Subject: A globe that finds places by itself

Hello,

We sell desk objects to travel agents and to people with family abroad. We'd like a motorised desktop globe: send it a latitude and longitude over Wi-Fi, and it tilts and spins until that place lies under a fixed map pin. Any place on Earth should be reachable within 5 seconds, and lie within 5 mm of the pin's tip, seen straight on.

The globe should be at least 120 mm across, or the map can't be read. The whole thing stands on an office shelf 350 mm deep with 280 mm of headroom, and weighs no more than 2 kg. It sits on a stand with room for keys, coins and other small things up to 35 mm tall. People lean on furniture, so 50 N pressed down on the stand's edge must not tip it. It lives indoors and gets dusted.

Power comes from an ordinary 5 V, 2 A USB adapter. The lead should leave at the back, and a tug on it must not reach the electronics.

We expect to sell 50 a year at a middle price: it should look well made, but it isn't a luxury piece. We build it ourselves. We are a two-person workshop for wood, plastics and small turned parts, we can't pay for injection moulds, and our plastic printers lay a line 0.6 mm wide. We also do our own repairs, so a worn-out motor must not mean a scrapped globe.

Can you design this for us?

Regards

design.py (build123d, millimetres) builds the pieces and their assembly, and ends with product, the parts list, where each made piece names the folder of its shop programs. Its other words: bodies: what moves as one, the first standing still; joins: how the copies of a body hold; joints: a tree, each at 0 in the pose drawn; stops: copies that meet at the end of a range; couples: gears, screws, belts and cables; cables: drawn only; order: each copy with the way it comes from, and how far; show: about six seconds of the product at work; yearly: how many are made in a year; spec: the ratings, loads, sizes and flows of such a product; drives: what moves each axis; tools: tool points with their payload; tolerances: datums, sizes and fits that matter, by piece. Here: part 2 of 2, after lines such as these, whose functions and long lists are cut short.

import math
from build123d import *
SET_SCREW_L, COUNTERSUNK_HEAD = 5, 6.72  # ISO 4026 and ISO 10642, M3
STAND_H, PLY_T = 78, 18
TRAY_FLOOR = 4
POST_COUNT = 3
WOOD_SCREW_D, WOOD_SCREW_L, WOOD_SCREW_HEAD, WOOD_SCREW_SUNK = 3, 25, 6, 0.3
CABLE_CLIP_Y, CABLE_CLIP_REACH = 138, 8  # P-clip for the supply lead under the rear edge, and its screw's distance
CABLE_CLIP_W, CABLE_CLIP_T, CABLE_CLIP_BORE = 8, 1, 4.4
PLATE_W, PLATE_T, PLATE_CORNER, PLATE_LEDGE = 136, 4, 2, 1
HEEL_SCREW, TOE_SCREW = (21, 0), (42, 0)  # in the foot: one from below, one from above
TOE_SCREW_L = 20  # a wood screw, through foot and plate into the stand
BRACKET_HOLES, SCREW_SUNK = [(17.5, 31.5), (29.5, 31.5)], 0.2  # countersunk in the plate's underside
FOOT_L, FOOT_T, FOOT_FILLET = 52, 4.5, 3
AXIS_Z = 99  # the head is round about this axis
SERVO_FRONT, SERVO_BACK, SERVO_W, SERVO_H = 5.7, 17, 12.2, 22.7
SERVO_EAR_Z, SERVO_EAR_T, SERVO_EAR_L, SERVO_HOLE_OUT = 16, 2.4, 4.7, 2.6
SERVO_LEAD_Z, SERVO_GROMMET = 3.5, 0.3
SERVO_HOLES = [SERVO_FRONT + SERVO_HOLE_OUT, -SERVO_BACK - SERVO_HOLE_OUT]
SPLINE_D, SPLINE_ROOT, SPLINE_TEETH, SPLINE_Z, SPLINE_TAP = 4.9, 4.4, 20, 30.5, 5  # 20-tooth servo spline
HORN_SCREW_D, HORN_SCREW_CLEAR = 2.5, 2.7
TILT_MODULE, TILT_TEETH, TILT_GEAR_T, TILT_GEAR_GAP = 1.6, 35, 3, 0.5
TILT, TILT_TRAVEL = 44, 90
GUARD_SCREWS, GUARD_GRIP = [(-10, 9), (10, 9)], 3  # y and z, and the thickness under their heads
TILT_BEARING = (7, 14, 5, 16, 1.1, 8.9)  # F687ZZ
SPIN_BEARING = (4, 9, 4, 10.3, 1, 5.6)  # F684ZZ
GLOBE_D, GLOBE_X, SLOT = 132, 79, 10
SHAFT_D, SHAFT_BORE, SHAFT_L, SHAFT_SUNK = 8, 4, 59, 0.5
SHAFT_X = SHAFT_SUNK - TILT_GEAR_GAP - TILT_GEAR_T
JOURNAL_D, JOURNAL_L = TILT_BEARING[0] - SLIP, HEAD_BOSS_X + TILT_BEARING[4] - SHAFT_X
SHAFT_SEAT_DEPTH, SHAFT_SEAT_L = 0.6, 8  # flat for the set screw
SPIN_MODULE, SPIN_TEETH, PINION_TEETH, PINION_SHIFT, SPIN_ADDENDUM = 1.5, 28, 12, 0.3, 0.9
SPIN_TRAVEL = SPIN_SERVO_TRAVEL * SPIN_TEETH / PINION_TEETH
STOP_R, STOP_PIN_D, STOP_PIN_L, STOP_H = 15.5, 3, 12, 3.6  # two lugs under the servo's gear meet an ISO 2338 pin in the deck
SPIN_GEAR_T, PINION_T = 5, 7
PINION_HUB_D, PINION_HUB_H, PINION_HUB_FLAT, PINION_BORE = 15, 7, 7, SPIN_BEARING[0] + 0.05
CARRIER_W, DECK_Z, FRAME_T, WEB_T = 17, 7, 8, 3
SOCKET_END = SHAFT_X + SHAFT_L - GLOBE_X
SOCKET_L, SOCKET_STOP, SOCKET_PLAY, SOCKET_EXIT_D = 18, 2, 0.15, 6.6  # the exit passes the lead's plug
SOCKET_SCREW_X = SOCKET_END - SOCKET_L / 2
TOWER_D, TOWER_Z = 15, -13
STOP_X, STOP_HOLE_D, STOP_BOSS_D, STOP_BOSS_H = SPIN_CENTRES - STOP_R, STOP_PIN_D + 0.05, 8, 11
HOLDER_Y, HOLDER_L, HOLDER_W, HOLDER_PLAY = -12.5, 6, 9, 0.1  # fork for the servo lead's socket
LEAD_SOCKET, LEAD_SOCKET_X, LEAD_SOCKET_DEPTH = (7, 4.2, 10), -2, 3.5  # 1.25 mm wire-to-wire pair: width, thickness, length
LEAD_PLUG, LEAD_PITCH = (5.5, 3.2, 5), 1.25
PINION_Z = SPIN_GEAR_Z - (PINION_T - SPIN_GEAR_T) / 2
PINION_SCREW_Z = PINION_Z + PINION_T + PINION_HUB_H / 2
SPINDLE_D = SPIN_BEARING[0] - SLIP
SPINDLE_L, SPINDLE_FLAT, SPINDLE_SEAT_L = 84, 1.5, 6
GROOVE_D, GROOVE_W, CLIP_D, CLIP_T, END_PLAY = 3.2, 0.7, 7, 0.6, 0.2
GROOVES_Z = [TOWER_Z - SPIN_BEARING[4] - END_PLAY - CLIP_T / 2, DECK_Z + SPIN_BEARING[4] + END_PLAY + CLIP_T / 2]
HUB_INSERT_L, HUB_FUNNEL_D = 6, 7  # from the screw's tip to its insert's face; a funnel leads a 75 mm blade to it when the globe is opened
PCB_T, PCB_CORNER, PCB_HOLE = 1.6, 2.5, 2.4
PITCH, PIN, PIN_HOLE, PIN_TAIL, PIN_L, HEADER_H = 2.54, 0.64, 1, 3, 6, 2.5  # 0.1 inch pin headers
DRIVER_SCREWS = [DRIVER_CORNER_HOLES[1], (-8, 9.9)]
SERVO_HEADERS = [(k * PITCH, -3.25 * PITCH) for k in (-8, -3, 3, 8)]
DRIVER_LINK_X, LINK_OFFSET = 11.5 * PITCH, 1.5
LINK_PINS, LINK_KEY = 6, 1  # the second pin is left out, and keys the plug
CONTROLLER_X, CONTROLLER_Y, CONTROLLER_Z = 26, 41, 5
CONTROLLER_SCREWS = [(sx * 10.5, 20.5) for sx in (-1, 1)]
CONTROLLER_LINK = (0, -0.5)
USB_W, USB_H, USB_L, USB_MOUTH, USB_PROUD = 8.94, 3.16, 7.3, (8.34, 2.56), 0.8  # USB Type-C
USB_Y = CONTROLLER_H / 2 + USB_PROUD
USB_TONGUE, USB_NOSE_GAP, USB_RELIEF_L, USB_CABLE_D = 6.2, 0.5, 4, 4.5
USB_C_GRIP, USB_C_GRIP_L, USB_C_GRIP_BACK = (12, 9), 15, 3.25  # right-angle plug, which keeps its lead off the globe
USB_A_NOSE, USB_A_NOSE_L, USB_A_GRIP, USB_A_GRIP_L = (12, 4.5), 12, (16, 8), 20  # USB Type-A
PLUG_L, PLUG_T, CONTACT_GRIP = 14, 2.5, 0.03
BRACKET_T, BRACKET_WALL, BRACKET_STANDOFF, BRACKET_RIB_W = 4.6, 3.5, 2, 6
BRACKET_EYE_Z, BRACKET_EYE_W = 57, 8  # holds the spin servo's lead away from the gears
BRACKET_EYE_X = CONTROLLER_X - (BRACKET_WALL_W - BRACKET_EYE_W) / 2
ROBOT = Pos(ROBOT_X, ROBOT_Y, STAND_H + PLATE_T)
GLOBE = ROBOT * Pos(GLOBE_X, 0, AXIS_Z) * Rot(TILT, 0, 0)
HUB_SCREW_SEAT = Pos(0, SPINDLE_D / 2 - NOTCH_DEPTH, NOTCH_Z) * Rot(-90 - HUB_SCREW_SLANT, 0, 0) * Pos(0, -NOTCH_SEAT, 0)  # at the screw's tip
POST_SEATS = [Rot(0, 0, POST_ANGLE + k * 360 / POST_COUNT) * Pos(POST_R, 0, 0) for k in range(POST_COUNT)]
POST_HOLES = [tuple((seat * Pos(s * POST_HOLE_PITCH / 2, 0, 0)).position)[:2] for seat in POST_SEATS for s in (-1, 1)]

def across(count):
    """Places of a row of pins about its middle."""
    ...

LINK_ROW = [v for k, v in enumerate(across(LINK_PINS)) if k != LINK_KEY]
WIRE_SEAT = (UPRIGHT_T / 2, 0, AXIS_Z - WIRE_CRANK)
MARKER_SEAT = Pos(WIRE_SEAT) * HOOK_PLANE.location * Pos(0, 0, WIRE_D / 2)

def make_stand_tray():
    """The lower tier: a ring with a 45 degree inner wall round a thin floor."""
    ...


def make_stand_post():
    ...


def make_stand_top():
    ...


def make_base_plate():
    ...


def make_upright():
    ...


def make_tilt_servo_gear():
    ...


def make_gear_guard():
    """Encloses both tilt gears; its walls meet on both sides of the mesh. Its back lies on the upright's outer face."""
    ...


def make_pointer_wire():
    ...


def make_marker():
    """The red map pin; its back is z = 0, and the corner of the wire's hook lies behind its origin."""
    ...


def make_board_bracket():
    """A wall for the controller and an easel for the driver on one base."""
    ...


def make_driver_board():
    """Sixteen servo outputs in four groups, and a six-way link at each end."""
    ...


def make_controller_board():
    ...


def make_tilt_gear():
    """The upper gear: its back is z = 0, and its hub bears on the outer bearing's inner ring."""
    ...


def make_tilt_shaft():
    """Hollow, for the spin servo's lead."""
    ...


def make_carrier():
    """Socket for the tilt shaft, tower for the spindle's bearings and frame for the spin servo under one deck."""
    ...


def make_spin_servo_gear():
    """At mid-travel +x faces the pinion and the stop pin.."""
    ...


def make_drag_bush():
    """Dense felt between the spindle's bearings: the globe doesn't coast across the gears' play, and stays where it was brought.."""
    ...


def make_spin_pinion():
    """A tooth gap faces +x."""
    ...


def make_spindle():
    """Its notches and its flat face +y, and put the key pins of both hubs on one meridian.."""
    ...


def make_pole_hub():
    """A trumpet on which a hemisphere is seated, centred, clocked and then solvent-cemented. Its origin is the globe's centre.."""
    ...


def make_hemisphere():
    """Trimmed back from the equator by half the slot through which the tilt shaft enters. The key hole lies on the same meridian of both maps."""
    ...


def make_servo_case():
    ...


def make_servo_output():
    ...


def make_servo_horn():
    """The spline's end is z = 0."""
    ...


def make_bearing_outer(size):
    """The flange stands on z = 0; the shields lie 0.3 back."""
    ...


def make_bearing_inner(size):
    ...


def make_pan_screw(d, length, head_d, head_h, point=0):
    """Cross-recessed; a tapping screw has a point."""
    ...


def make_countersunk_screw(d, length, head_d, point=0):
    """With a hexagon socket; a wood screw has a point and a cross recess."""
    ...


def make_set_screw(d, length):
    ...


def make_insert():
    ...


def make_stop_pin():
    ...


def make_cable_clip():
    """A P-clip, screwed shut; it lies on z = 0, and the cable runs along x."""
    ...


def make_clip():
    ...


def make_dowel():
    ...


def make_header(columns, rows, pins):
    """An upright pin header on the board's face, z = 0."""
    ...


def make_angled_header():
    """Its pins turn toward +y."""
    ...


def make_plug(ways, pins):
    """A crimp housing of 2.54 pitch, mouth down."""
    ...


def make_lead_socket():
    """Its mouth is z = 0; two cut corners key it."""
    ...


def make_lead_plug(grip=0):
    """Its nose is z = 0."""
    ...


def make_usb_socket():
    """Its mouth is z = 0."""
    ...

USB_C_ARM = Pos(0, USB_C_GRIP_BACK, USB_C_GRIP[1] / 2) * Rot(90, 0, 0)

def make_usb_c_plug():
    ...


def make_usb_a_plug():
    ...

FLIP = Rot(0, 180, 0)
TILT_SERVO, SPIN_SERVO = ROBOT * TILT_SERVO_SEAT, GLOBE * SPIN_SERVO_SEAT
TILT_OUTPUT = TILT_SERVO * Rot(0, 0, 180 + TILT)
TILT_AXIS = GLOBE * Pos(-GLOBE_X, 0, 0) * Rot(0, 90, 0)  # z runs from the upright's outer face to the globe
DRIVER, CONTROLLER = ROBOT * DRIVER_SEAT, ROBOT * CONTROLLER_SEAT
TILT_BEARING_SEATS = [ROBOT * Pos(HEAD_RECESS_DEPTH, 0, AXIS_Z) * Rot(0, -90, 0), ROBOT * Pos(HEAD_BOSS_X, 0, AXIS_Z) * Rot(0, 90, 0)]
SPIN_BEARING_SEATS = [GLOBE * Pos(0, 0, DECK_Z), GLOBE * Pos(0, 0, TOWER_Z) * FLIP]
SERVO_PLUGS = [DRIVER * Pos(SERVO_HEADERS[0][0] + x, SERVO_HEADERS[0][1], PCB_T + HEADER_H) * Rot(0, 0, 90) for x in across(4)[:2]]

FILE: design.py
DRIVER_LINK = DRIVER * Pos(-DRIVER_LINK_X, 0, PCB_T) * Rot(0, 0, 90)
CONTROLLER_HEADER = CONTROLLER * Pos(*CONTROLLER_LINK, PCB_T) * Rot(0, 0, 180)
LINK_PLUGS = [DRIVER_LINK * Pos(0, LINK_OFFSET + HEADER_H, PITCH / 2) * Rot(-90, 0, 0), CONTROLLER_HEADER * Pos(0, 0, HEADER_H)]
POLES = [GLOBE, GLOBE * FLIP]
# Each set screw's tip, z outward, and how far out its insert's face lies: shaft, pinion, north hub, south hub
SET_SCREW_SEATS = [(GLOBE * Pos(SOCKET_SCREW_X, SHAFT_D / 2 - SHAFT_SEAT_DEPTH, 0) * Rot(-90, 0, 0), (CARRIER_W - SHAFT_D) / 2 + SHAFT_SEAT_DEPTH),
                   (GLOBE * Pos(0, SPINDLE_FLAT, PINION_SCREW_Z) * Rot(-90, 0, 0), PINION_HUB_FLAT - SPINDLE_FLAT),
                   *[(pole * HUB_SCREW_SEAT, HUB_INSERT_L) for pole in POLES]]
LEAD_SOCKET_SEAT = GLOBE * Pos(LEAD_SOCKET_X, HOLDER_Y, 0) * Rot(0, -90, 0)
LEAD_PLUG_SEAT = LEAD_SOCKET_SEAT * Pos(0, 0, -LEAD_SOCKET_DEPTH)
CABLE_CLIP = Pos(0, CABLE_CLIP_Y, STAND_H - PLY_T) * FLIP
USB_SOCKET = CONTROLLER * Pos(0, USB_Y, PCB_T + USB_H / 2) * Rot(-90, 0, 0)
USB_C_PLUG = USB_SOCKET * Pos(0, 0, USB_NOSE_GAP)
USB_A_PLUG = Pos(-140, 170, USB_A_GRIP[1] / 2) * Rot(0, 0, 90) * Rot(90, 0, 0)  # behind the stand

if __name__ == "__main__":
    post, hemisphere, hub = make_stand_post(), make_hemisphere(), make_pole_hub()
    servo_case, servo_output, horn = make_servo_case(), make_servo_output(), make_servo_horn()
    tilt_outer, tilt_inner = make_bearing_outer(TILT_BEARING), make_bearing_inner(TILT_BEARING)
    spin_outer, spin_inner = make_bearing_outer(SPIN_BEARING), make_bearing_inner(SPIN_BEARING)
    wood_screw, dowel = make_countersunk_screw(WOOD_SCREW_D, WOOD_SCREW_L, WOOD_SCREW_HEAD, 3.6), make_dowel()
    plate_screw = make_countersunk_screw(3, 8, COUNTERSUNK_HEAD)
    ear_screw, board_screw = make_pan_screw(2.2, 9.5, 4.2, 1.8, 1.8), make_pan_screw(2.2, 6.5, 4.2, 1.8, 1.8)
    set_screw, insert, clip = make_set_screw(3, SET_SCREW_L), make_insert(), make_clip()
    servo_header = make_header(4, 3, [(x, y) for x in across(4) for y in across(3)])
    servo_plug, link_plug = make_plug(3, across(3)), make_plug(LINK_PINS, LINK_ROW)
    assembly = Compound(children=[
        Location() * make_stand_tray(),  # Stand tray-1
        *[seat * Pos(0, 0, TRAY_FLOOR) * post for seat in POST_SEATS],  # Stand post
        Pos(0, 0, STAND_H - PLY_T) * make_stand_top(),  # Stand top-1
        *[Pos(x, y, WOOD_SCREW_SUNK) * FLIP * wood_screw for x, y in POST_HOLES],  # Post screw
        *[Pos(x, y, STAND_H - PLY_T) * dowel for x, y in POST_HOLES],  # Dowel
        CABLE_CLIP * make_cable_clip(),  # Cable clip-1
        CABLE_CLIP * Pos(0, CABLE_CLIP_REACH, 2 * CABLE_CLIP_T) * make_pan_screw(2.9, 13, 5.5, 2.4, 2.3),  # Clip screw-1
        ROBOT * Pos(0, 0, -PLATE_T) * make_base_plate(),  # Base plate-1
        ROBOT * make_upright(),  # Upright-1
        ROBOT * Pos(*HEEL_SCREW, -PLATE_T) * FLIP * make_pan_screw(3, 8, 5.6, 2.4),  # Foot screw-1
        ROBOT * Pos(*TOE_SCREW, FOOT_T) * make_countersunk_screw(WOOD_SCREW_D, TOE_SCREW_L, WOOD_SCREW_HEAD, 3.6),  # Toe screw-1
        *[ROBOT * Pos(x, y, SCREW_SUNK - PLATE_T) * FLIP * plate_screw for x, y in BRACKET_HOLES],  # Plate screw
        *[seat * tilt_outer for seat in TILT_BEARING_SEATS],  # Tilt bearing outer ring
        *[seat * tilt_inner for seat in TILT_BEARING_SEATS],  # Tilt bearing inner ring
        *[seat * servo_case for seat in (TILT_SERVO, SPIN_SERVO)],  # Servo case
        *[seat * servo_output for seat in (TILT_OUTPUT, SPIN_SERVO)],  # Servo output
        *[seat * Pos(0, 0, SPLINE_Z) * horn for seat in (TILT_OUTPUT, SPIN_SERVO)],  # Servo horn
        *[seat * Pos(x, 0, SERVO_EAR_Z) * FLIP * ear_screw for seat in (TILT_SERVO, SPIN_SERVO) for x in SERVO_HOLES],  # Servo screw
        TILT_OUTPUT * Pos(0, 0, SPLINE_Z) * make_tilt_servo_gear(),  # Tilt servo gear-1
        TILT_OUTPUT * Pos(0, 0, SPLINE_Z + TILT_GEAR_T) * make_pan_screw(HORN_SCREW_D, 6, 5, 2.1),  # Tilt horn screw, nylon patch-1
        ROBOT * make_gear_guard(),  # Gear guard-1
        *[ROBOT * Pos(-GUARD_GRIP, y, z) * Rot(0, -90, 0) * ear_screw for y, z in GUARD_SCREWS],  # Servo screw
        TILT_AXIS * Pos(0, 0, -TILT_GEAR_GAP) * Rot(180, 0, 0) * make_tilt_gear(),  # Tilt gear-1
        TILT_AXIS * Pos(0, 0, SHAFT_X) * make_tilt_shaft(),  # Tilt shaft-1
        GLOBE * make_carrier(),  # Carrier-1
        GLOBE * Pos(STOP_X, 0, DECK_Z + STOP_H - STOP_PIN_L) * make_stop_pin(),  # Stop pin-1
        GLOBE * Pos(0, 0, TOWER_Z + SPIN_BEARING[2] - SPIN_BEARING[4]) * make_drag_bush(),  # Drag bush-1
        LEAD_SOCKET_SEAT * make_lead_socket(),  # Lead socket-1
        LEAD_PLUG_SEAT * make_lead_plug(),  # Lead plug-1
        *[seat * spin_outer for seat in SPIN_BEARING_SEATS],  # Spin bearing outer ring
        *[seat * spin_inner for seat in SPIN_BEARING_SEATS],  # Spin bearing inner ring
        SPIN_SERVO * Pos(0, 0, SPLINE_Z) * make_spin_servo_gear(),  # Spin servo gear-1
        SPIN_SERVO * Pos(0, 0, SPLINE_Z + SPIN_GEAR_T) * make_pan_screw(HORN_SCREW_D, 8, 5, 2.1),  # Spin horn screw, nylon patch-1
        GLOBE * make_spindle(),  # Spindle-1
        *[GLOBE * Pos(0, 0, z - CLIP_T / 2) * Rot(0, 0, -90) * clip for z in GROOVES_Z],  # Spindle clip
        GLOBE * Pos(0, 0, PINION_Z) * make_spin_pinion(),  # Spin pinion-1
        *[pole * hub for pole in POLES],  # Pole hub
        *[pole * hemisphere for pole in POLES],  # Hemisphere
        *[seat * Pos(0, 0, SET_SCREW_L) * set_screw for seat, _ in SET_SCREW_SEATS],  # Set screw, nylon patch
        *[seat * Pos(0, 0, face) * insert for seat, face in SET_SCREW_SEATS],  # Insert
        *[ROBOT * Pos(x, y, 0) * FLIP * insert for x, y in (HEEL_SCREW, *BRACKET_HOLES)],  # Insert
        ROBOT * Pos(WIRE_SEAT) * make_pointer_wire(),  # Pointer wire-1
        ROBOT * MARKER_SEAT * make_marker(),  # Marker-1
        ROBOT * make_board_bracket(),  # Board bracket-1
        DRIVER * make_driver_board(),  # Driver board-1
        CONTROLLER * make_controller_board(),  # Controller board-1
        *[DRIVER * Pos(x, y, PCB_T) * board_screw for x, y in DRIVER_SCREWS],  # Board screw
        *[CONTROLLER * Pos(x, y, PCB_T) * board_screw for x, y in CONTROLLER_SCREWS],  # Board screw
        *[DRIVER * Pos(x, y, PCB_T) * servo_header for x, y in SERVO_HEADERS],  # Servo header
        DRIVER_LINK * make_angled_header(),  # Angled link header-1
        CONTROLLER_HEADER * make_header(LINK_PINS, 1, [(x, 0) for x in LINK_ROW]),  # Link header-1
        USB_SOCKET * make_usb_socket(),  # USB socket-1
        *[seat * servo_plug for seat in SERVO_PLUGS],  # Servo plug
        *[seat * link_plug for seat in LINK_PLUGS],  # Link plug
        USB_C_PLUG * make_usb_c_plug(),  # USB-C plug-1
        USB_A_PLUG * make_usb_a_plug(),  # USB-A plug-1
    ])


def at(frame, *point):
    return [round(v, 3) for v in (frame * Pos(*point)).position]


def way(frame, *direction):
    return [round(v, 5) for v in ((frame * Pos(*direction)).position - frame.position).normalized()]


def ribbon(d, colours, stations):
    """Wires side by side. A station is a body, a frame, a point, the heading there, the direction across, and the wires' places across."""
    return [{"d": d, "finish": f"{colour} plastic",
             "through": [[body, at(frame, Vector(point) + Vector(side).normalized() * places[k]), way(frame, *heading)]
                         for body, frame, point, heading, side, places in stations]} for k, colour in enumerate(colours)]


X, Y, Z, DOWN = (1, 0, 0), (0, 1, 0), (0, 0, 1), (0, 0, -1)
LEAD_D, JUMPER_D = 1.2, 1.4
LEAD, JUMPERS = [-LEAD_D, 0, LEAD_D], [k * JUMPER_D for k in range(-2, 3)]
LEAD_COLOURS = ["#3a2418", "#d2401a", "#f0921e"]  # ground, 5 V, pulse
LEAD_EXIT = (-SERVO_BACK - SERVO_GROMMET, 0, SERVO_LEAD_Z)

TILT_LEAD = ribbon(LEAD_D, LEAD_COLOURS, [
    ("frame", TILT_SERVO, LEAD_EXIT, (-1, 0, 0), Y, LEAD),
    ("frame", ROBOT, (37, 2, 11), (1, 0.2, -0.5), (-0.2, 1, 0), LEAD),
    ("frame", ROBOT, (70, 10, 3), (1, 0.35, -0.08), (-0.35, 1, 0), LEAD),
    ("frame", ROBOT, (97, 29, 12), (0.3, 1, 0.8), (-1, 0.3, 0), LEAD),
    ("frame", ROBOT, (90, 54, 30), (-0.5, 1, 0.2), (-1, -0.5, 0), LEAD),
    ("frame", ROBOT, (68, 92, 27), (-0.8, 0.5, -0.15), (-0.2, -0.5, -0.85), LEAD),
    ("frame", SERVO_PLUGS[0], (0, 0, PLUG_L + 6), (0, 0, -1), X, across(3)),
    ("frame", SERVO_PLUGS[0], (0, 0, PLUG_L), (0, 0, -1), X, across(3))])

LEAD_PINS = [-LEAD_PITCH, 0, LEAD_PITCH]
SPIN_LEAD = ribbon(LEAD_D, LEAD_COLOURS, [
    ("carrier", SPIN_SERVO, LEAD_EXIT, (-1, 0, 0), DOWN, LEAD),
    ("carrier", GLOBE, (55, HOLDER_Y / 2, -16), (0, -1, 0), DOWN, LEAD),
    ("carrier", GLOBE, (48, HOLDER_Y, -16), (-1, 0, 0), DOWN, LEAD),
    ("carrier", LEAD_SOCKET_SEAT, (0, 0, -LEAD_SOCKET[2]), Z, (-1, 0, 0), LEAD_PINS)])

SHAFT_LEAD = ribbon(LEAD_D, LEAD_COLOURS, [
    ("carrier", LEAD_PLUG_SEAT, (0, 0, LEAD_PLUG[2]), Z, (-1, 0, 0), LEAD_PINS),
    ("carrier", GLOBE, (SOCKET_END + SOCKET_STOP, 0, 0), (-1, 0, 0), DOWN, LEAD),
    ("carrier", GLOBE, (SOCKET_END - SOCKET_L, 0, 0), (-1, 0, 0), DOWN, LEAD),
    ("frame", ROBOT, (SHAFT_X - 1, 0, AXIS_Z), (-1, 0, 0), (0, -0.7, -0.7), LEAD),
    ("frame", ROBOT, (-10.5, 7, 90), (0, 0.7, -0.7), (0, -0.7, -0.7), LEAD),
    ("frame", ROBOT, (-10.5, 20, 77), (0.3, 0.7, -0.7), (0, -0.7, -0.7), LEAD),
    ("frame", ROBOT, (-2, 27, 70), (0.7, 0.35, -0.6), (-0.25, -0.7, -0.7), LEAD),
    ("frame", ROBOT, (BRACKET_EYE_X, CONTROLLER_Y - BRACKET_STANDOFF - BRACKET_WALL, BRACKET_EYE_Z), Y, (-0.7, 0, -0.7), LEAD),
    ("frame", ROBOT, (BRACKET_EYE_X, CONTROLLER_Y, BRACKET_EYE_Z), Y, (-0.5, 0, -0.85), LEAD),
    ("frame", ROBOT, (22, 66, 48), (0.4, 0.8, -0.45), (0, -0.5, -0.85), LEAD),
    ("frame", ROBOT, (40, 92, 36), (0.4, 0.6, -0.6), (0, -0.7, -0.7), LEAD),
    ("frame", SERVO_PLUGS[1], (0, 0, PLUG_L + 6), (0, 0, -1), X, across(3)),
    ("frame", SERVO_PLUGS[1], (0, 0, PLUG_L), (0, 0, -1), X, across(3))])

LINK = ribbon(JUMPER_D, ["#e0621c", "#e8b020", "#1f8f86", "#e8b020", "#f0a020"], [  # 5 V, data, clock, enable, ground
    ("frame", LINK_PLUGS[0], (0, 0, PLUG_L), Z, X, LINK_ROW),
    ("frame", ROBOT, (100, 65, 13), (1, 0.1, 0.25), (-0.2, -0.3, 1), JUMPERS),
    ("frame", ROBOT, (118, 72, 34), (0, 0.4, 1), (-1, 0, 0), JUMPERS),
    ("frame", ROBOT, (90, 84, 54), (-1, 0.1, 0), (0, 0, -1), JUMPERS),
    ("frame", ROBOT, (42, 78, 42), (-1, -0.6, -0.6), (0.6, 0, -1), JUMPERS),
    ("frame", LINK_PLUGS[1], (0, 0, PLUG_L), (0, 0, -1), X, LINK_ROW)])

USB_LEAD = [{"d": USB_CABLE_D, "finish": "black rubber", "through": [
    ["frame", at(USB_C_PLUG * USB_C_ARM, 0, 0, USB_C_GRIP_L + USB_RELIEF_L), way(USB_C_PLUG * USB_C_ARM, *Z)],
    ["frame", at(ROBOT, 50, 82, 70), [0.9, 0.3, 0.3]],
    ["frame", at(ROBOT, 115, 110, 55), [0.75, 0.25, -0.6]],
    ["frame", [112, 126, 72], [0.15, 0.2, -1]],
    ["frame", [75, 144, 44], [-1, 0.15, 0]],
    *[["frame", at(CABLE_CLIP, x, 0, CABLE_CLIP_BORE / 2 + CABLE_CLIP_T), [-1, 0, 0]] for x in (-CABLE_CLIP_W, CABLE_CLIP_W)],
    ["frame", [-50, 150, 34], [-0.7, 0.4, -0.6]],
    ["frame", [-90, 169, 3], [-1, 0.1, 0]],
    ["frame", at(USB_A_PLUG, 0, 0, USB_A_GRIP_L + USB_RELIEF_L), way(USB_A_PLUG, 0, 0, -1)]]}]


def copies(name, *numbers):
    return [f"{name}-{k}" for k in numbers]


def put(names, frame=None, direction=Z, travel=20):
    step = {"put": [names] if isinstance(names, str) else names}
    return step if frame is None else {**step, "from": way(frame, *direction), "travel": travel}


def bearing(kind, k):
    return [f"{kind} bearing outer ring-{k}", f"{kind} bearing inner ring-{k}"]


WORLD = Location()
SERVO = "micro servo MG90S, 4.8 V, 0.18 N m stall, 0.7 A, 180 degrees, with potentiometer"
POST_PINS = range(1, len(POST_HOLES) + 1)

product = {
    "name": "A two-axis desktop globe robot",
    "yearly": 50,
    "pieces": {
        "Stand tray": {"folder": "stand_tray", "material": "plywood", "finish": "maple"},
        "Stand post": {"folder": "stand_post", "material": "maple", "finish": "maple"},
        "Stand top": {"folder": "stand_top", "material": "plywood", "finish": "maple"},
        "Base plate": {"folder": "base_plate", "material": "plywood", "finish": "maple"},
        "Upright": {"folder": "upright", "material": "PETG", "finish": "#1e1a17 plastic"},
        "Gear guard": {"folder": "gear_guard", "material": "PETG", "finish": "#1e1a17 plastic"},
        "Tilt servo gear": {"folder": "tilt_servo_gear", "material": "PETG", "finish": "#35261a plastic"},
        "Tilt gear": {"folder": "tilt_gear", "material": "PETG", "finish": "#35261a plastic"},
        "Tilt shaft": {"folder": "tilt_shaft", "material": "aluminium 6061-T6", "finish": "black anodised aluminium"},
        "Carrier": {"folder": "carrier", "material": "PETG", "finish": "#1e1a17 plastic"},
        "Spin servo gear": {"folder": "spin_servo_gear", "material": "PETG", "finish": "#35261a plastic"},
        "Spin pinion": {"folder": "spin_pinion", "material": "PETG", "finish": "#35261a plastic"},
        "Drag bush": {"folder": "drag_bush", "material": "felt", "finish": "felt"},
        "Spindle": {"folder": "spindle", "material": "stainless steel 303", "finish": "stainless steel"},
        "Pole hub": {"folder": "pole_hub", "material": "ABS", "finish": "black plastic"},
        "Hemisphere": {"folder": "hemisphere", "material": "ABS", "finish": "gloss black plastic"},
        "Pointer wire": {"folder": "pointer_wire", "material": "brass C260", "finish": "brass"},
        "Marker": {"folder": "marker", "material": "PETG", "finish": "#b01824 plastic"},
        "Board bracket": {"folder": "board_bracket", "material": "PETG", "finish": "#1e1a17 plastic"},
        "Driver board": {"folder": "driver_board", "material": "FR4", "finish": "black plastic"},
        "Controller board": {"folder": "controller_board", "material": "FR4", "finish": "black plastic"},
        "Servo case": {"bought": SERVO, "material": "PA6", "finish": "#1c1a22 plastic", "grams": 12.4},
        "Servo output": {"bought": SERVO, "material": "brass", "finish": "brass", "grams": 1,
                         "threads": [{"male": False, "d": HORN_SCREW_D, "pitch": 0.45, "from": [0, 0, SPLINE_Z], "to": [0, 0, SPLINE_Z - SPLINE_TAP]}]},
        "Servo horn": {"bought": "cross horn for a micro servo, 20-tooth spline", "material": "PA6", "finish": "white plastic", "grams": 0.4},
        "Tilt bearing outer ring": {"bought": "flanged ball bearing F687ZZ 7x14x5", "material": "steel", "finish": "steel", "grams": 2.4},
        "Tilt bearing inner ring": {"bought": "flanged ball bearing F687ZZ 7x14x5", "material": "steel", "finish": "steel", "grams": 0.9},
        "Spin bearing outer ring": {"bought": "flanged ball bearing F684ZZ 4x9x4", "material": "steel", "finish": "steel", "grams": 0.8},
        "Spin bearing inner ring": {"bought": "flanged ball bearing F684ZZ 4x9x4", "material": "steel", "finish": "steel", "grams": 0.3},
        "Post screw": {"bought": "WOOD 3x25"},
        "Dowel": {"bought": "fluted beech dowel 6 x 25", "material": "beech", "finish": "beech", "grams": 0.5},
        "Cable clip": {"bought": "nylon P-clip for a 4.5 mm cable", "material": "PA6", "finish": "black plastic", "grams": 0.4},
        "Clip screw": {"bought": "TAPPING 2.9x13"},
        "Toe screw": {"bought": "WOOD 3x20"},
        "Foot screw": {"bought": "ISO7045 M3x8", "finish": "zinc steel"},
        "Plate screw": {"bought": "ISO10642 M3x8", "finish": "blackened steel"},
        "Servo screw": {"bought": "TAPPING 2.2x9.5"},
        "Board screw": {"bought": "TAPPING 2.2x6.5"},
        "Tilt horn screw, nylon patch": {"bought": "ISO7045 M2.5x6", "finish": "zinc steel"},
        "Spin horn screw, nylon patch": {"bought": "ISO7045 M2.5x8", "finish": "zinc steel"},
        "Insert": {"bought": "INSERT M3x4"},
        "Set screw, nylon patch": {"bought": "ISO4026 M3x5"},
        "Spindle clip": {"bought": "DIN6799 3.2"},
        "Stop pin": {"bought": "ISO2338 3x12"},
        "Servo header": {"bought": "pin header 3 x 4, 2.54 mm, 3 A", "material": "PA6", "finish": "black plastic", "grams": 0.9},
        "Angled link header": {"bought": "right-angle pin header 1 x 6, 2.54 mm, 3 A, keyed", "material": "PA6", "finish": "black plastic", "grams": 0.5},
        "Link header": {"bought": "pin header 1 x 6, 2.54 mm, 3 A, keyed", "material": "PA6", "finish": "black plastic", "grams": 0.4},
        "USB socket": {"bought": "USB-C socket, 16 pins, 5 V 3 A", "material": "stainless steel", "finish": "stainless steel", "grams": 0.7},
        "Servo plug": {"bought": "JR servo plug, 3 pins, 3 A", "material": "PA6", "finish": "black plastic", "grams": 0.4},
        "Lead socket": {"bought": "wire-to-wire crimp socket 1 x 3, 1.25 mm, 1 A, keyed", "material": "PA6", "finish": "black plastic", "grams": 0.3},
        "Lead plug": {"bought": "crimp plug 1 x 3, 1.25 mm, 1 A, keyed", "material": "PA6", "finish": "black plastic", "grams": 0.1},
        "Link plug": {"bought": "crimp plug 1 x 6, 2.54 mm, 3 A, keyed", "material": "PA6", "finish": "black plastic", "grams": 0.8},
        "USB-C plug": {"bought": "right-angle USB-C plug of a supply lead, 5 V 2 A", "material": "PVC", "finish": "black plastic", "grams": 2.5},
        "USB-A plug": {"bought": "USB-A plug of a supply lead, 5 V 2 A", "material": "PVC", "finish": "black plastic", "grams": 5},
    },
    "bodies": {
        "frame": ["Stand tray-1"],
        "tilt drive": ["Servo output-1", "Servo horn-1", "Tilt servo gear-1", "Tilt horn screw, nylon patch-1"],
        "carrier": ["Tilt gear-1", "Tilt shaft-1", "Carrier-1", "Insert-1", "Set screw, nylon patch-1", "Servo case-2", *copies("Servo screw", 3, 4),
                    "Stop pin-1", "Drag bush-1", "Lead socket-1", "Lead plug-1", *copies("Tilt bearing inner ring", 1, 2), *copies("Spin bearing outer ring", 1, 2)],
        "spin drive": ["Servo output-2", "Servo horn-2", "Spin servo gear-1", "Spin horn screw, nylon patch-1"],
        "globe": ["Spindle-1", "Spin pinion-1", *copies("Insert", 2, 3, 4), *copies("Set screw, nylon patch", 2, 3, 4), *copies("Spindle clip", 1, 2),
                  *copies("Spin bearing inner ring", 1, 2), *copies("Pole hub", 1, 2), *copies("Hemisphere", 1, 2)],
    },
    "joins": [
        *[[f"Stand post-{k + 1}", "Stand tray-1", "glue"] for k in range(POST_COUNT)],
        *[[f"Dowel-{k}", piece, "glue"] for k in POST_PINS for piece in (f"Stand post-{(k + 1) // 2}", "Stand top-1")],
        # Only the outer rings are pressed, by their flanges. Retaining compound is wicked into the tilt journal's play,
        # and into the spindle's upper bearing, which so has no end float; the lower one is left free
        *[[f"{ring}-{k}", piece, how] for k in (1, 2) for ring, piece, how in (
            ("Tilt bearing outer ring", "Upright-1", "press"), ("Tilt bearing inner ring", "Tilt shaft-1", "glue"), ("Spin bearing outer ring", "Carrier-1", "press"))],
        ["Spin bearing inner ring-1", "Spindle-1", "glue"],
        ["Stop pin-1", "Carrier-1", "glue"],
        ["Drag bush-1", "Carrier-1", "press"],
        ["Lead socket-1", "Carrier-1", "glue"],  # hot melt, which peels off when the servo is changed
        ["Servo horn-1", "Tilt servo gear-1", "glue"],
        ["Servo horn-2", "Spin servo gear-1", "glue"],
        ["Tilt gear-1", "Tilt shaft-1", "glue"],
        # The inserts are knurled, and are melted in with a hot iron
        *[[f"Insert-{k}", piece, "press"] for k, piece in enumerate(
            ("Carrier-1", "Spin pinion-1", "Pole hub-1", "Pole hub-2", "Upright-1", "Board bracket-1", "Board bracket-1"), 1)],
        *[[f"Spindle clip-{k}", "Spindle-1", "snap"] for k in (1, 2)],
        *[[f"Hemisphere-{k}", f"Pole hub-{k}", "glue"] for k in (1, 2)],
        ["Pointer wire-1", "Upright-1", "glue"],
        ["Marker-1", "Pointer wire-1", "glue"],
        *[[header, "Driver board-1", "solder"] for header in (*copies("Servo header", 1, 2, 3, 4), "Angled link header-1")],
        *[[part, "Controller board-1", "solder"] for part in ("Link header-1", "USB socket-1")],
        # The plugs hold by their sprung contacts, and pull off by hand
        *[[plug, "Servo header-1", "press"] for plug in copies("Servo plug", 1, 2)],
        ["Lead plug-1", "Lead socket-1", "press"],
        ["Link plug-1", "Angled link header-1", "press"],
        ["Link plug-2", "Link header-1", "press"],
        ["USB-C plug-1", "USB socket-1", "press"],
    ],
    "joints": [
        {"name": "tilt", "type": "hinge", "on": "frame", "moves": "carrier", "at": at(GLOBE, 0, 0, 0), "axis": X, "range": [-TILT_TRAVEL - TILT, TILT_TRAVEL - TILT]},
        {"name": "tilt servo", "type": "hinge", "on": "frame", "moves": "tilt drive", "at": at(TILT_SERVO, 0, 0, SPLINE_Z), "axis": X},
        {"name": "spin", "type": "hinge", "on": "carrier", "moves": "globe", "at": at(GLOBE, 0, 0, 0), "axis": way(GLOBE, *Z), "range": [-SPIN_TRAVEL, SPIN_TRAVEL]},
        {"name": "spin servo", "type": "hinge", "on": "carrier", "moves": "spin drive", "at": at(SPIN_SERVO, 0, 0, SPLINE_Z), "axis": way(GLOBE, *Z)},
    ],
    "stops": [
        *[{"joint": "tilt", "at": end * TILT_TRAVEL - TILT, "between": ["Tilt gear-1", "Upright-1"]} for end in (-1, 1)],
        *[{"joint": "spin", "at": end * SPIN_TRAVEL, "between": ["Spin servo gear-1", "Stop pin-1"]} for end in (-1, 1)],
    ],
    "couples": [
        {"follows": "tilt servo", "drive": "tilt", "ratio": -1, "between": ["Tilt servo gear-1", "Tilt gear-1"]},
        {"follows": "spin servo", "drive": "spin", "ratio": -PINION_TEETH / SPIN_TEETH, "between": ["Spin servo gear-1", "Spin pinion-1"]},
    ],
    # Peak is the stall torque less a tenth for the mesh, rated an estimate of a third of stall, and the speeds are without load
    "drives": [
        {"joint": "tilt", "by": ["Servo case-1", "Servo output-1"], "rated": 0.06, "peak": 0.16, "speed": 500},
        {"joint": "spin", "by": ["Servo case-2", "Servo output-2"], "rated": 0.025, "peak": 0.067, "speed": 1170},
    ],
    "tools": [{"on": "Hemisphere-1", "at": at(ROBOT, GLOBE_X, -GLOBE_D / 2, AXIS_Z), "payload_kg": 0}],  # the place under the pin
    # Supply: 5 V, 2 A from a USB adapter, by the black lead to the controller's USB-C socket and its 2 A resettable fuse.
    # 5 V rail: controller -> link jumpers -> driver (470 uF) -> both servos, 0.7 A each at stall.
    # 3.3 V rails: a regulator on the controller feeds the ESP32-C3 (0.35 A), one on the driver the PCA9685 (0.02 A).
    # Tilt servo and its potentiometer: driver channel 0, by the lead that loops over the plate.
    # Spin servo and its potentiometer: driver channel 1, by the lead through the hollow shaft to the plug on the carrier (1 A).
    # There is no brake or stop button; the enable line of the link cuts all pulses, and holds them off while the controller starts.
    # The controller ramps each move, ends it from the same side, and cuts the pulses a second after it is due to end, so that a blocked
    # servo goes limp within seconds; it keeps the last position, and starts from there.
    # The shaft's lead is threaded on the bench before its small housing goes on, and stays in the shaft when the globe comes off.
    "cables": TILT_LEAD + SPIN_LEAD + SHAFT_LEAD + LINK + USB_LEAD,
    # The stand is built upside down, the servos are centred before their horns go on, and the set screws are started
    # in their inserts beforehand and only tightened where they are listed
    "order": [
        put("Stand top-1"),
        put("Cable clip-1", WORLD, DOWN),

        put("Clip screw-1", WORLD, DOWN),
        put(copies("Dowel", *POST_PINS), WORLD, DOWN),
        put(copies("Stand post", 1, 2, 3), WORLD, DOWN),
        put("Stand tray-1", WORLD, DOWN),
        put(copies("Post screw", *POST_PINS), WORLD, DOWN, 30),
        {"group": "driver", "steps": [
            put("Driver board-1"),
            put([*copies("Servo header", 1, 2, 3, 4), "Angled link header-1"], DRIVER)]},
        {"group": "controller", "steps": [
            put("Controller board-1"),
            put(["Link header-1", "USB socket-1"], CONTROLLER)]},
        {"group": "bracket", "steps": [
            put("Board bracket-1"),
            put(copies("Insert", 6, 7), WORLD, DOWN),
            put("@controller", WORLD, Z, 60),
            put(copies("Board screw", 3, 4), CONTROLLER),
            put("@driver", DRIVER),
            put(copies("Board screw", 1, 2), DRIVER)]},
        {"group": "column", "steps": [
            put("Upright-1"),
            put("Insert-5", WORLD, DOWN),
            *[put(bearing("Tilt", k), seat) for k, seat in enumerate(TILT_BEARING_SEATS, 1)],
            put("Tilt shaft-1", WORLD, X),
            put("Tilt gear-1", TILT_SERVO)]},
        {"group": "pinion", "steps": [
            put("Spin pinion-1"),
            put("Insert-2", GLOBE, Y)]},
        *[{"group": f"{name} hub", "steps": [
            put(f"Pole hub-{k}"),
            put(f"Insert-{k + 2}", POLES[k - 1] * HUB_SCREW_SEAT)]} for k, name in enumerate(("north", "south"), 1)],
        *[{"group": f"{name.lower()} wheel", "steps": [
            put(f"{name} servo gear-1"),
            put(f"Servo horn-{k}", servo, DOWN)]} for k, name, servo in ((1, "Tilt", TILT_SERVO), (2, "Spin", SPIN_SERVO))],
        {"group": "core", "steps": [
            put("Carrier-1"),
            put("Insert-1", GLOBE, Y),
            put("Stop pin-1", GLOBE),
            put(bearing("Spin", 2), SPIN_BEARING_SEATS[1]),
            put("Drag bush-1", GLOBE),
            put(bearing("Spin", 1), SPIN_BEARING_SEATS[0]),
            put(["Servo case-2", "Servo output-2"], GLOBE, DOWN, 35),
            put(copies("Servo screw", 3, 4), GLOBE, DOWN, 30),
            put("Lead socket-1", GLOBE, DOWN),
            put("@spin wheel", GLOBE),
            put("Spin horn screw, nylon patch-1", GLOBE),
            put("Spindle-1", GLOBE, Z, 70),
            put(copies("Spindle clip", 1, 2), GLOBE, Y),
            put("@pinion", GLOBE, Z, 50),
            put("Set screw, nylon patch-2", GLOBE, Y),
            put("@north hub", GLOBE),
            put("@south hub", GLOBE, DOWN),
            *[put(f"Set screw, nylon patch-{k}", pole * HUB_SCREW_SEAT) for k, pole in enumerate(POLES, 3)],
            put("Hemisphere-2", GLOBE, DOWN, 70)]},
        {"group": "pointer", "steps": [
            put("Pointer wire-1"),
            put("Marker-1", MARKER_SEAT)]},
        {"group": "base", "steps": [
            put("Base plate-1"),
            put("@column", WORLD),
            put("Foot screw-1", WORLD, DOWN),
            put("@bracket", WORLD),
            put(copies("Plate screw", 1, 2), WORLD, DOWN)]},
        put("@base", WORLD),
        put("Toe screw-1", WORLD, Z, 25),
        put(["Servo case-1", "Servo output-1"], WORLD, X, 55),
        put(copies("Servo screw", 1, 2), WORLD, X, 45),
        put("@tilt wheel", TILT_SERVO),
        put("Tilt horn screw, nylon patch-1", TILT_SERVO),
        put("Gear guard-1", TILT_SERVO),
        put(copies("Servo screw", 5, 6), TILT_SERVO),
        # The globe is still open while the carrier is fixed and its lead plugged in
        put("@core", WORLD, X, 140),
        put("Set screw, nylon patch-1", GLOBE, Y, 65),
        {"put": ["Lead plug-1"], "path": [[-5, 0, 0], [-70 * v for v in way(GLOBE, *Y)]]},
        put("Hemisphere-1", GLOBE, Z, 70),
        put("@pointer", WORLD, (0, -1, 0), 70),
        *[put(plug, DRIVER) for plug in copies("Servo plug", 1, 2)],
        *[put(f"Link plug-{k}", seat) for k, seat in enumerate(LINK_PLUGS, 1)],
        {"put": ["USB-C plug-1"], "path": [[0, 0, 7], [0, 50, 0]]},
        put("USB-A plug-1", WORLD),
    ],
    "show": [
        {"move": {"tilt": -34 - TILT, "spin": 120}, "seconds": 1.6},
        {"move": {"tilt": 36 - TILT, "spin": 132}, "seconds": 1},
        {"move": {"tilt": -34 - TILT, "spin": -107}, "seconds": 2},
        {"move": {"tilt": 52 - TILT, "spin": -88}, "seconds": 1},
        {"move": {"tilt": 0, "spin": 0}, "seconds": 1},
    ],
    "tolerances": {
        "Tilt shaft": {"general": "ISO 2768-mK", "features": [{"at": [JOURNAL_D / 2, 0, JOURNAL_L - 2], "size": "js7", "ra": 0.8}]},
        "Spindle": {"general": "ISO 2768-mK", "features": [{"at": [SPINDLE_D / 2, 0, 0], "size": "js6", "ra": 0.4},
                                                            *[{"at": [GROOVE_D / 2, 0, z], "size": "h11", "ra": 3.2} for z in GROOVES_Z]]},
    },
    "spec": {"grams": 1620, "volts": 5, "watts": 10},
}
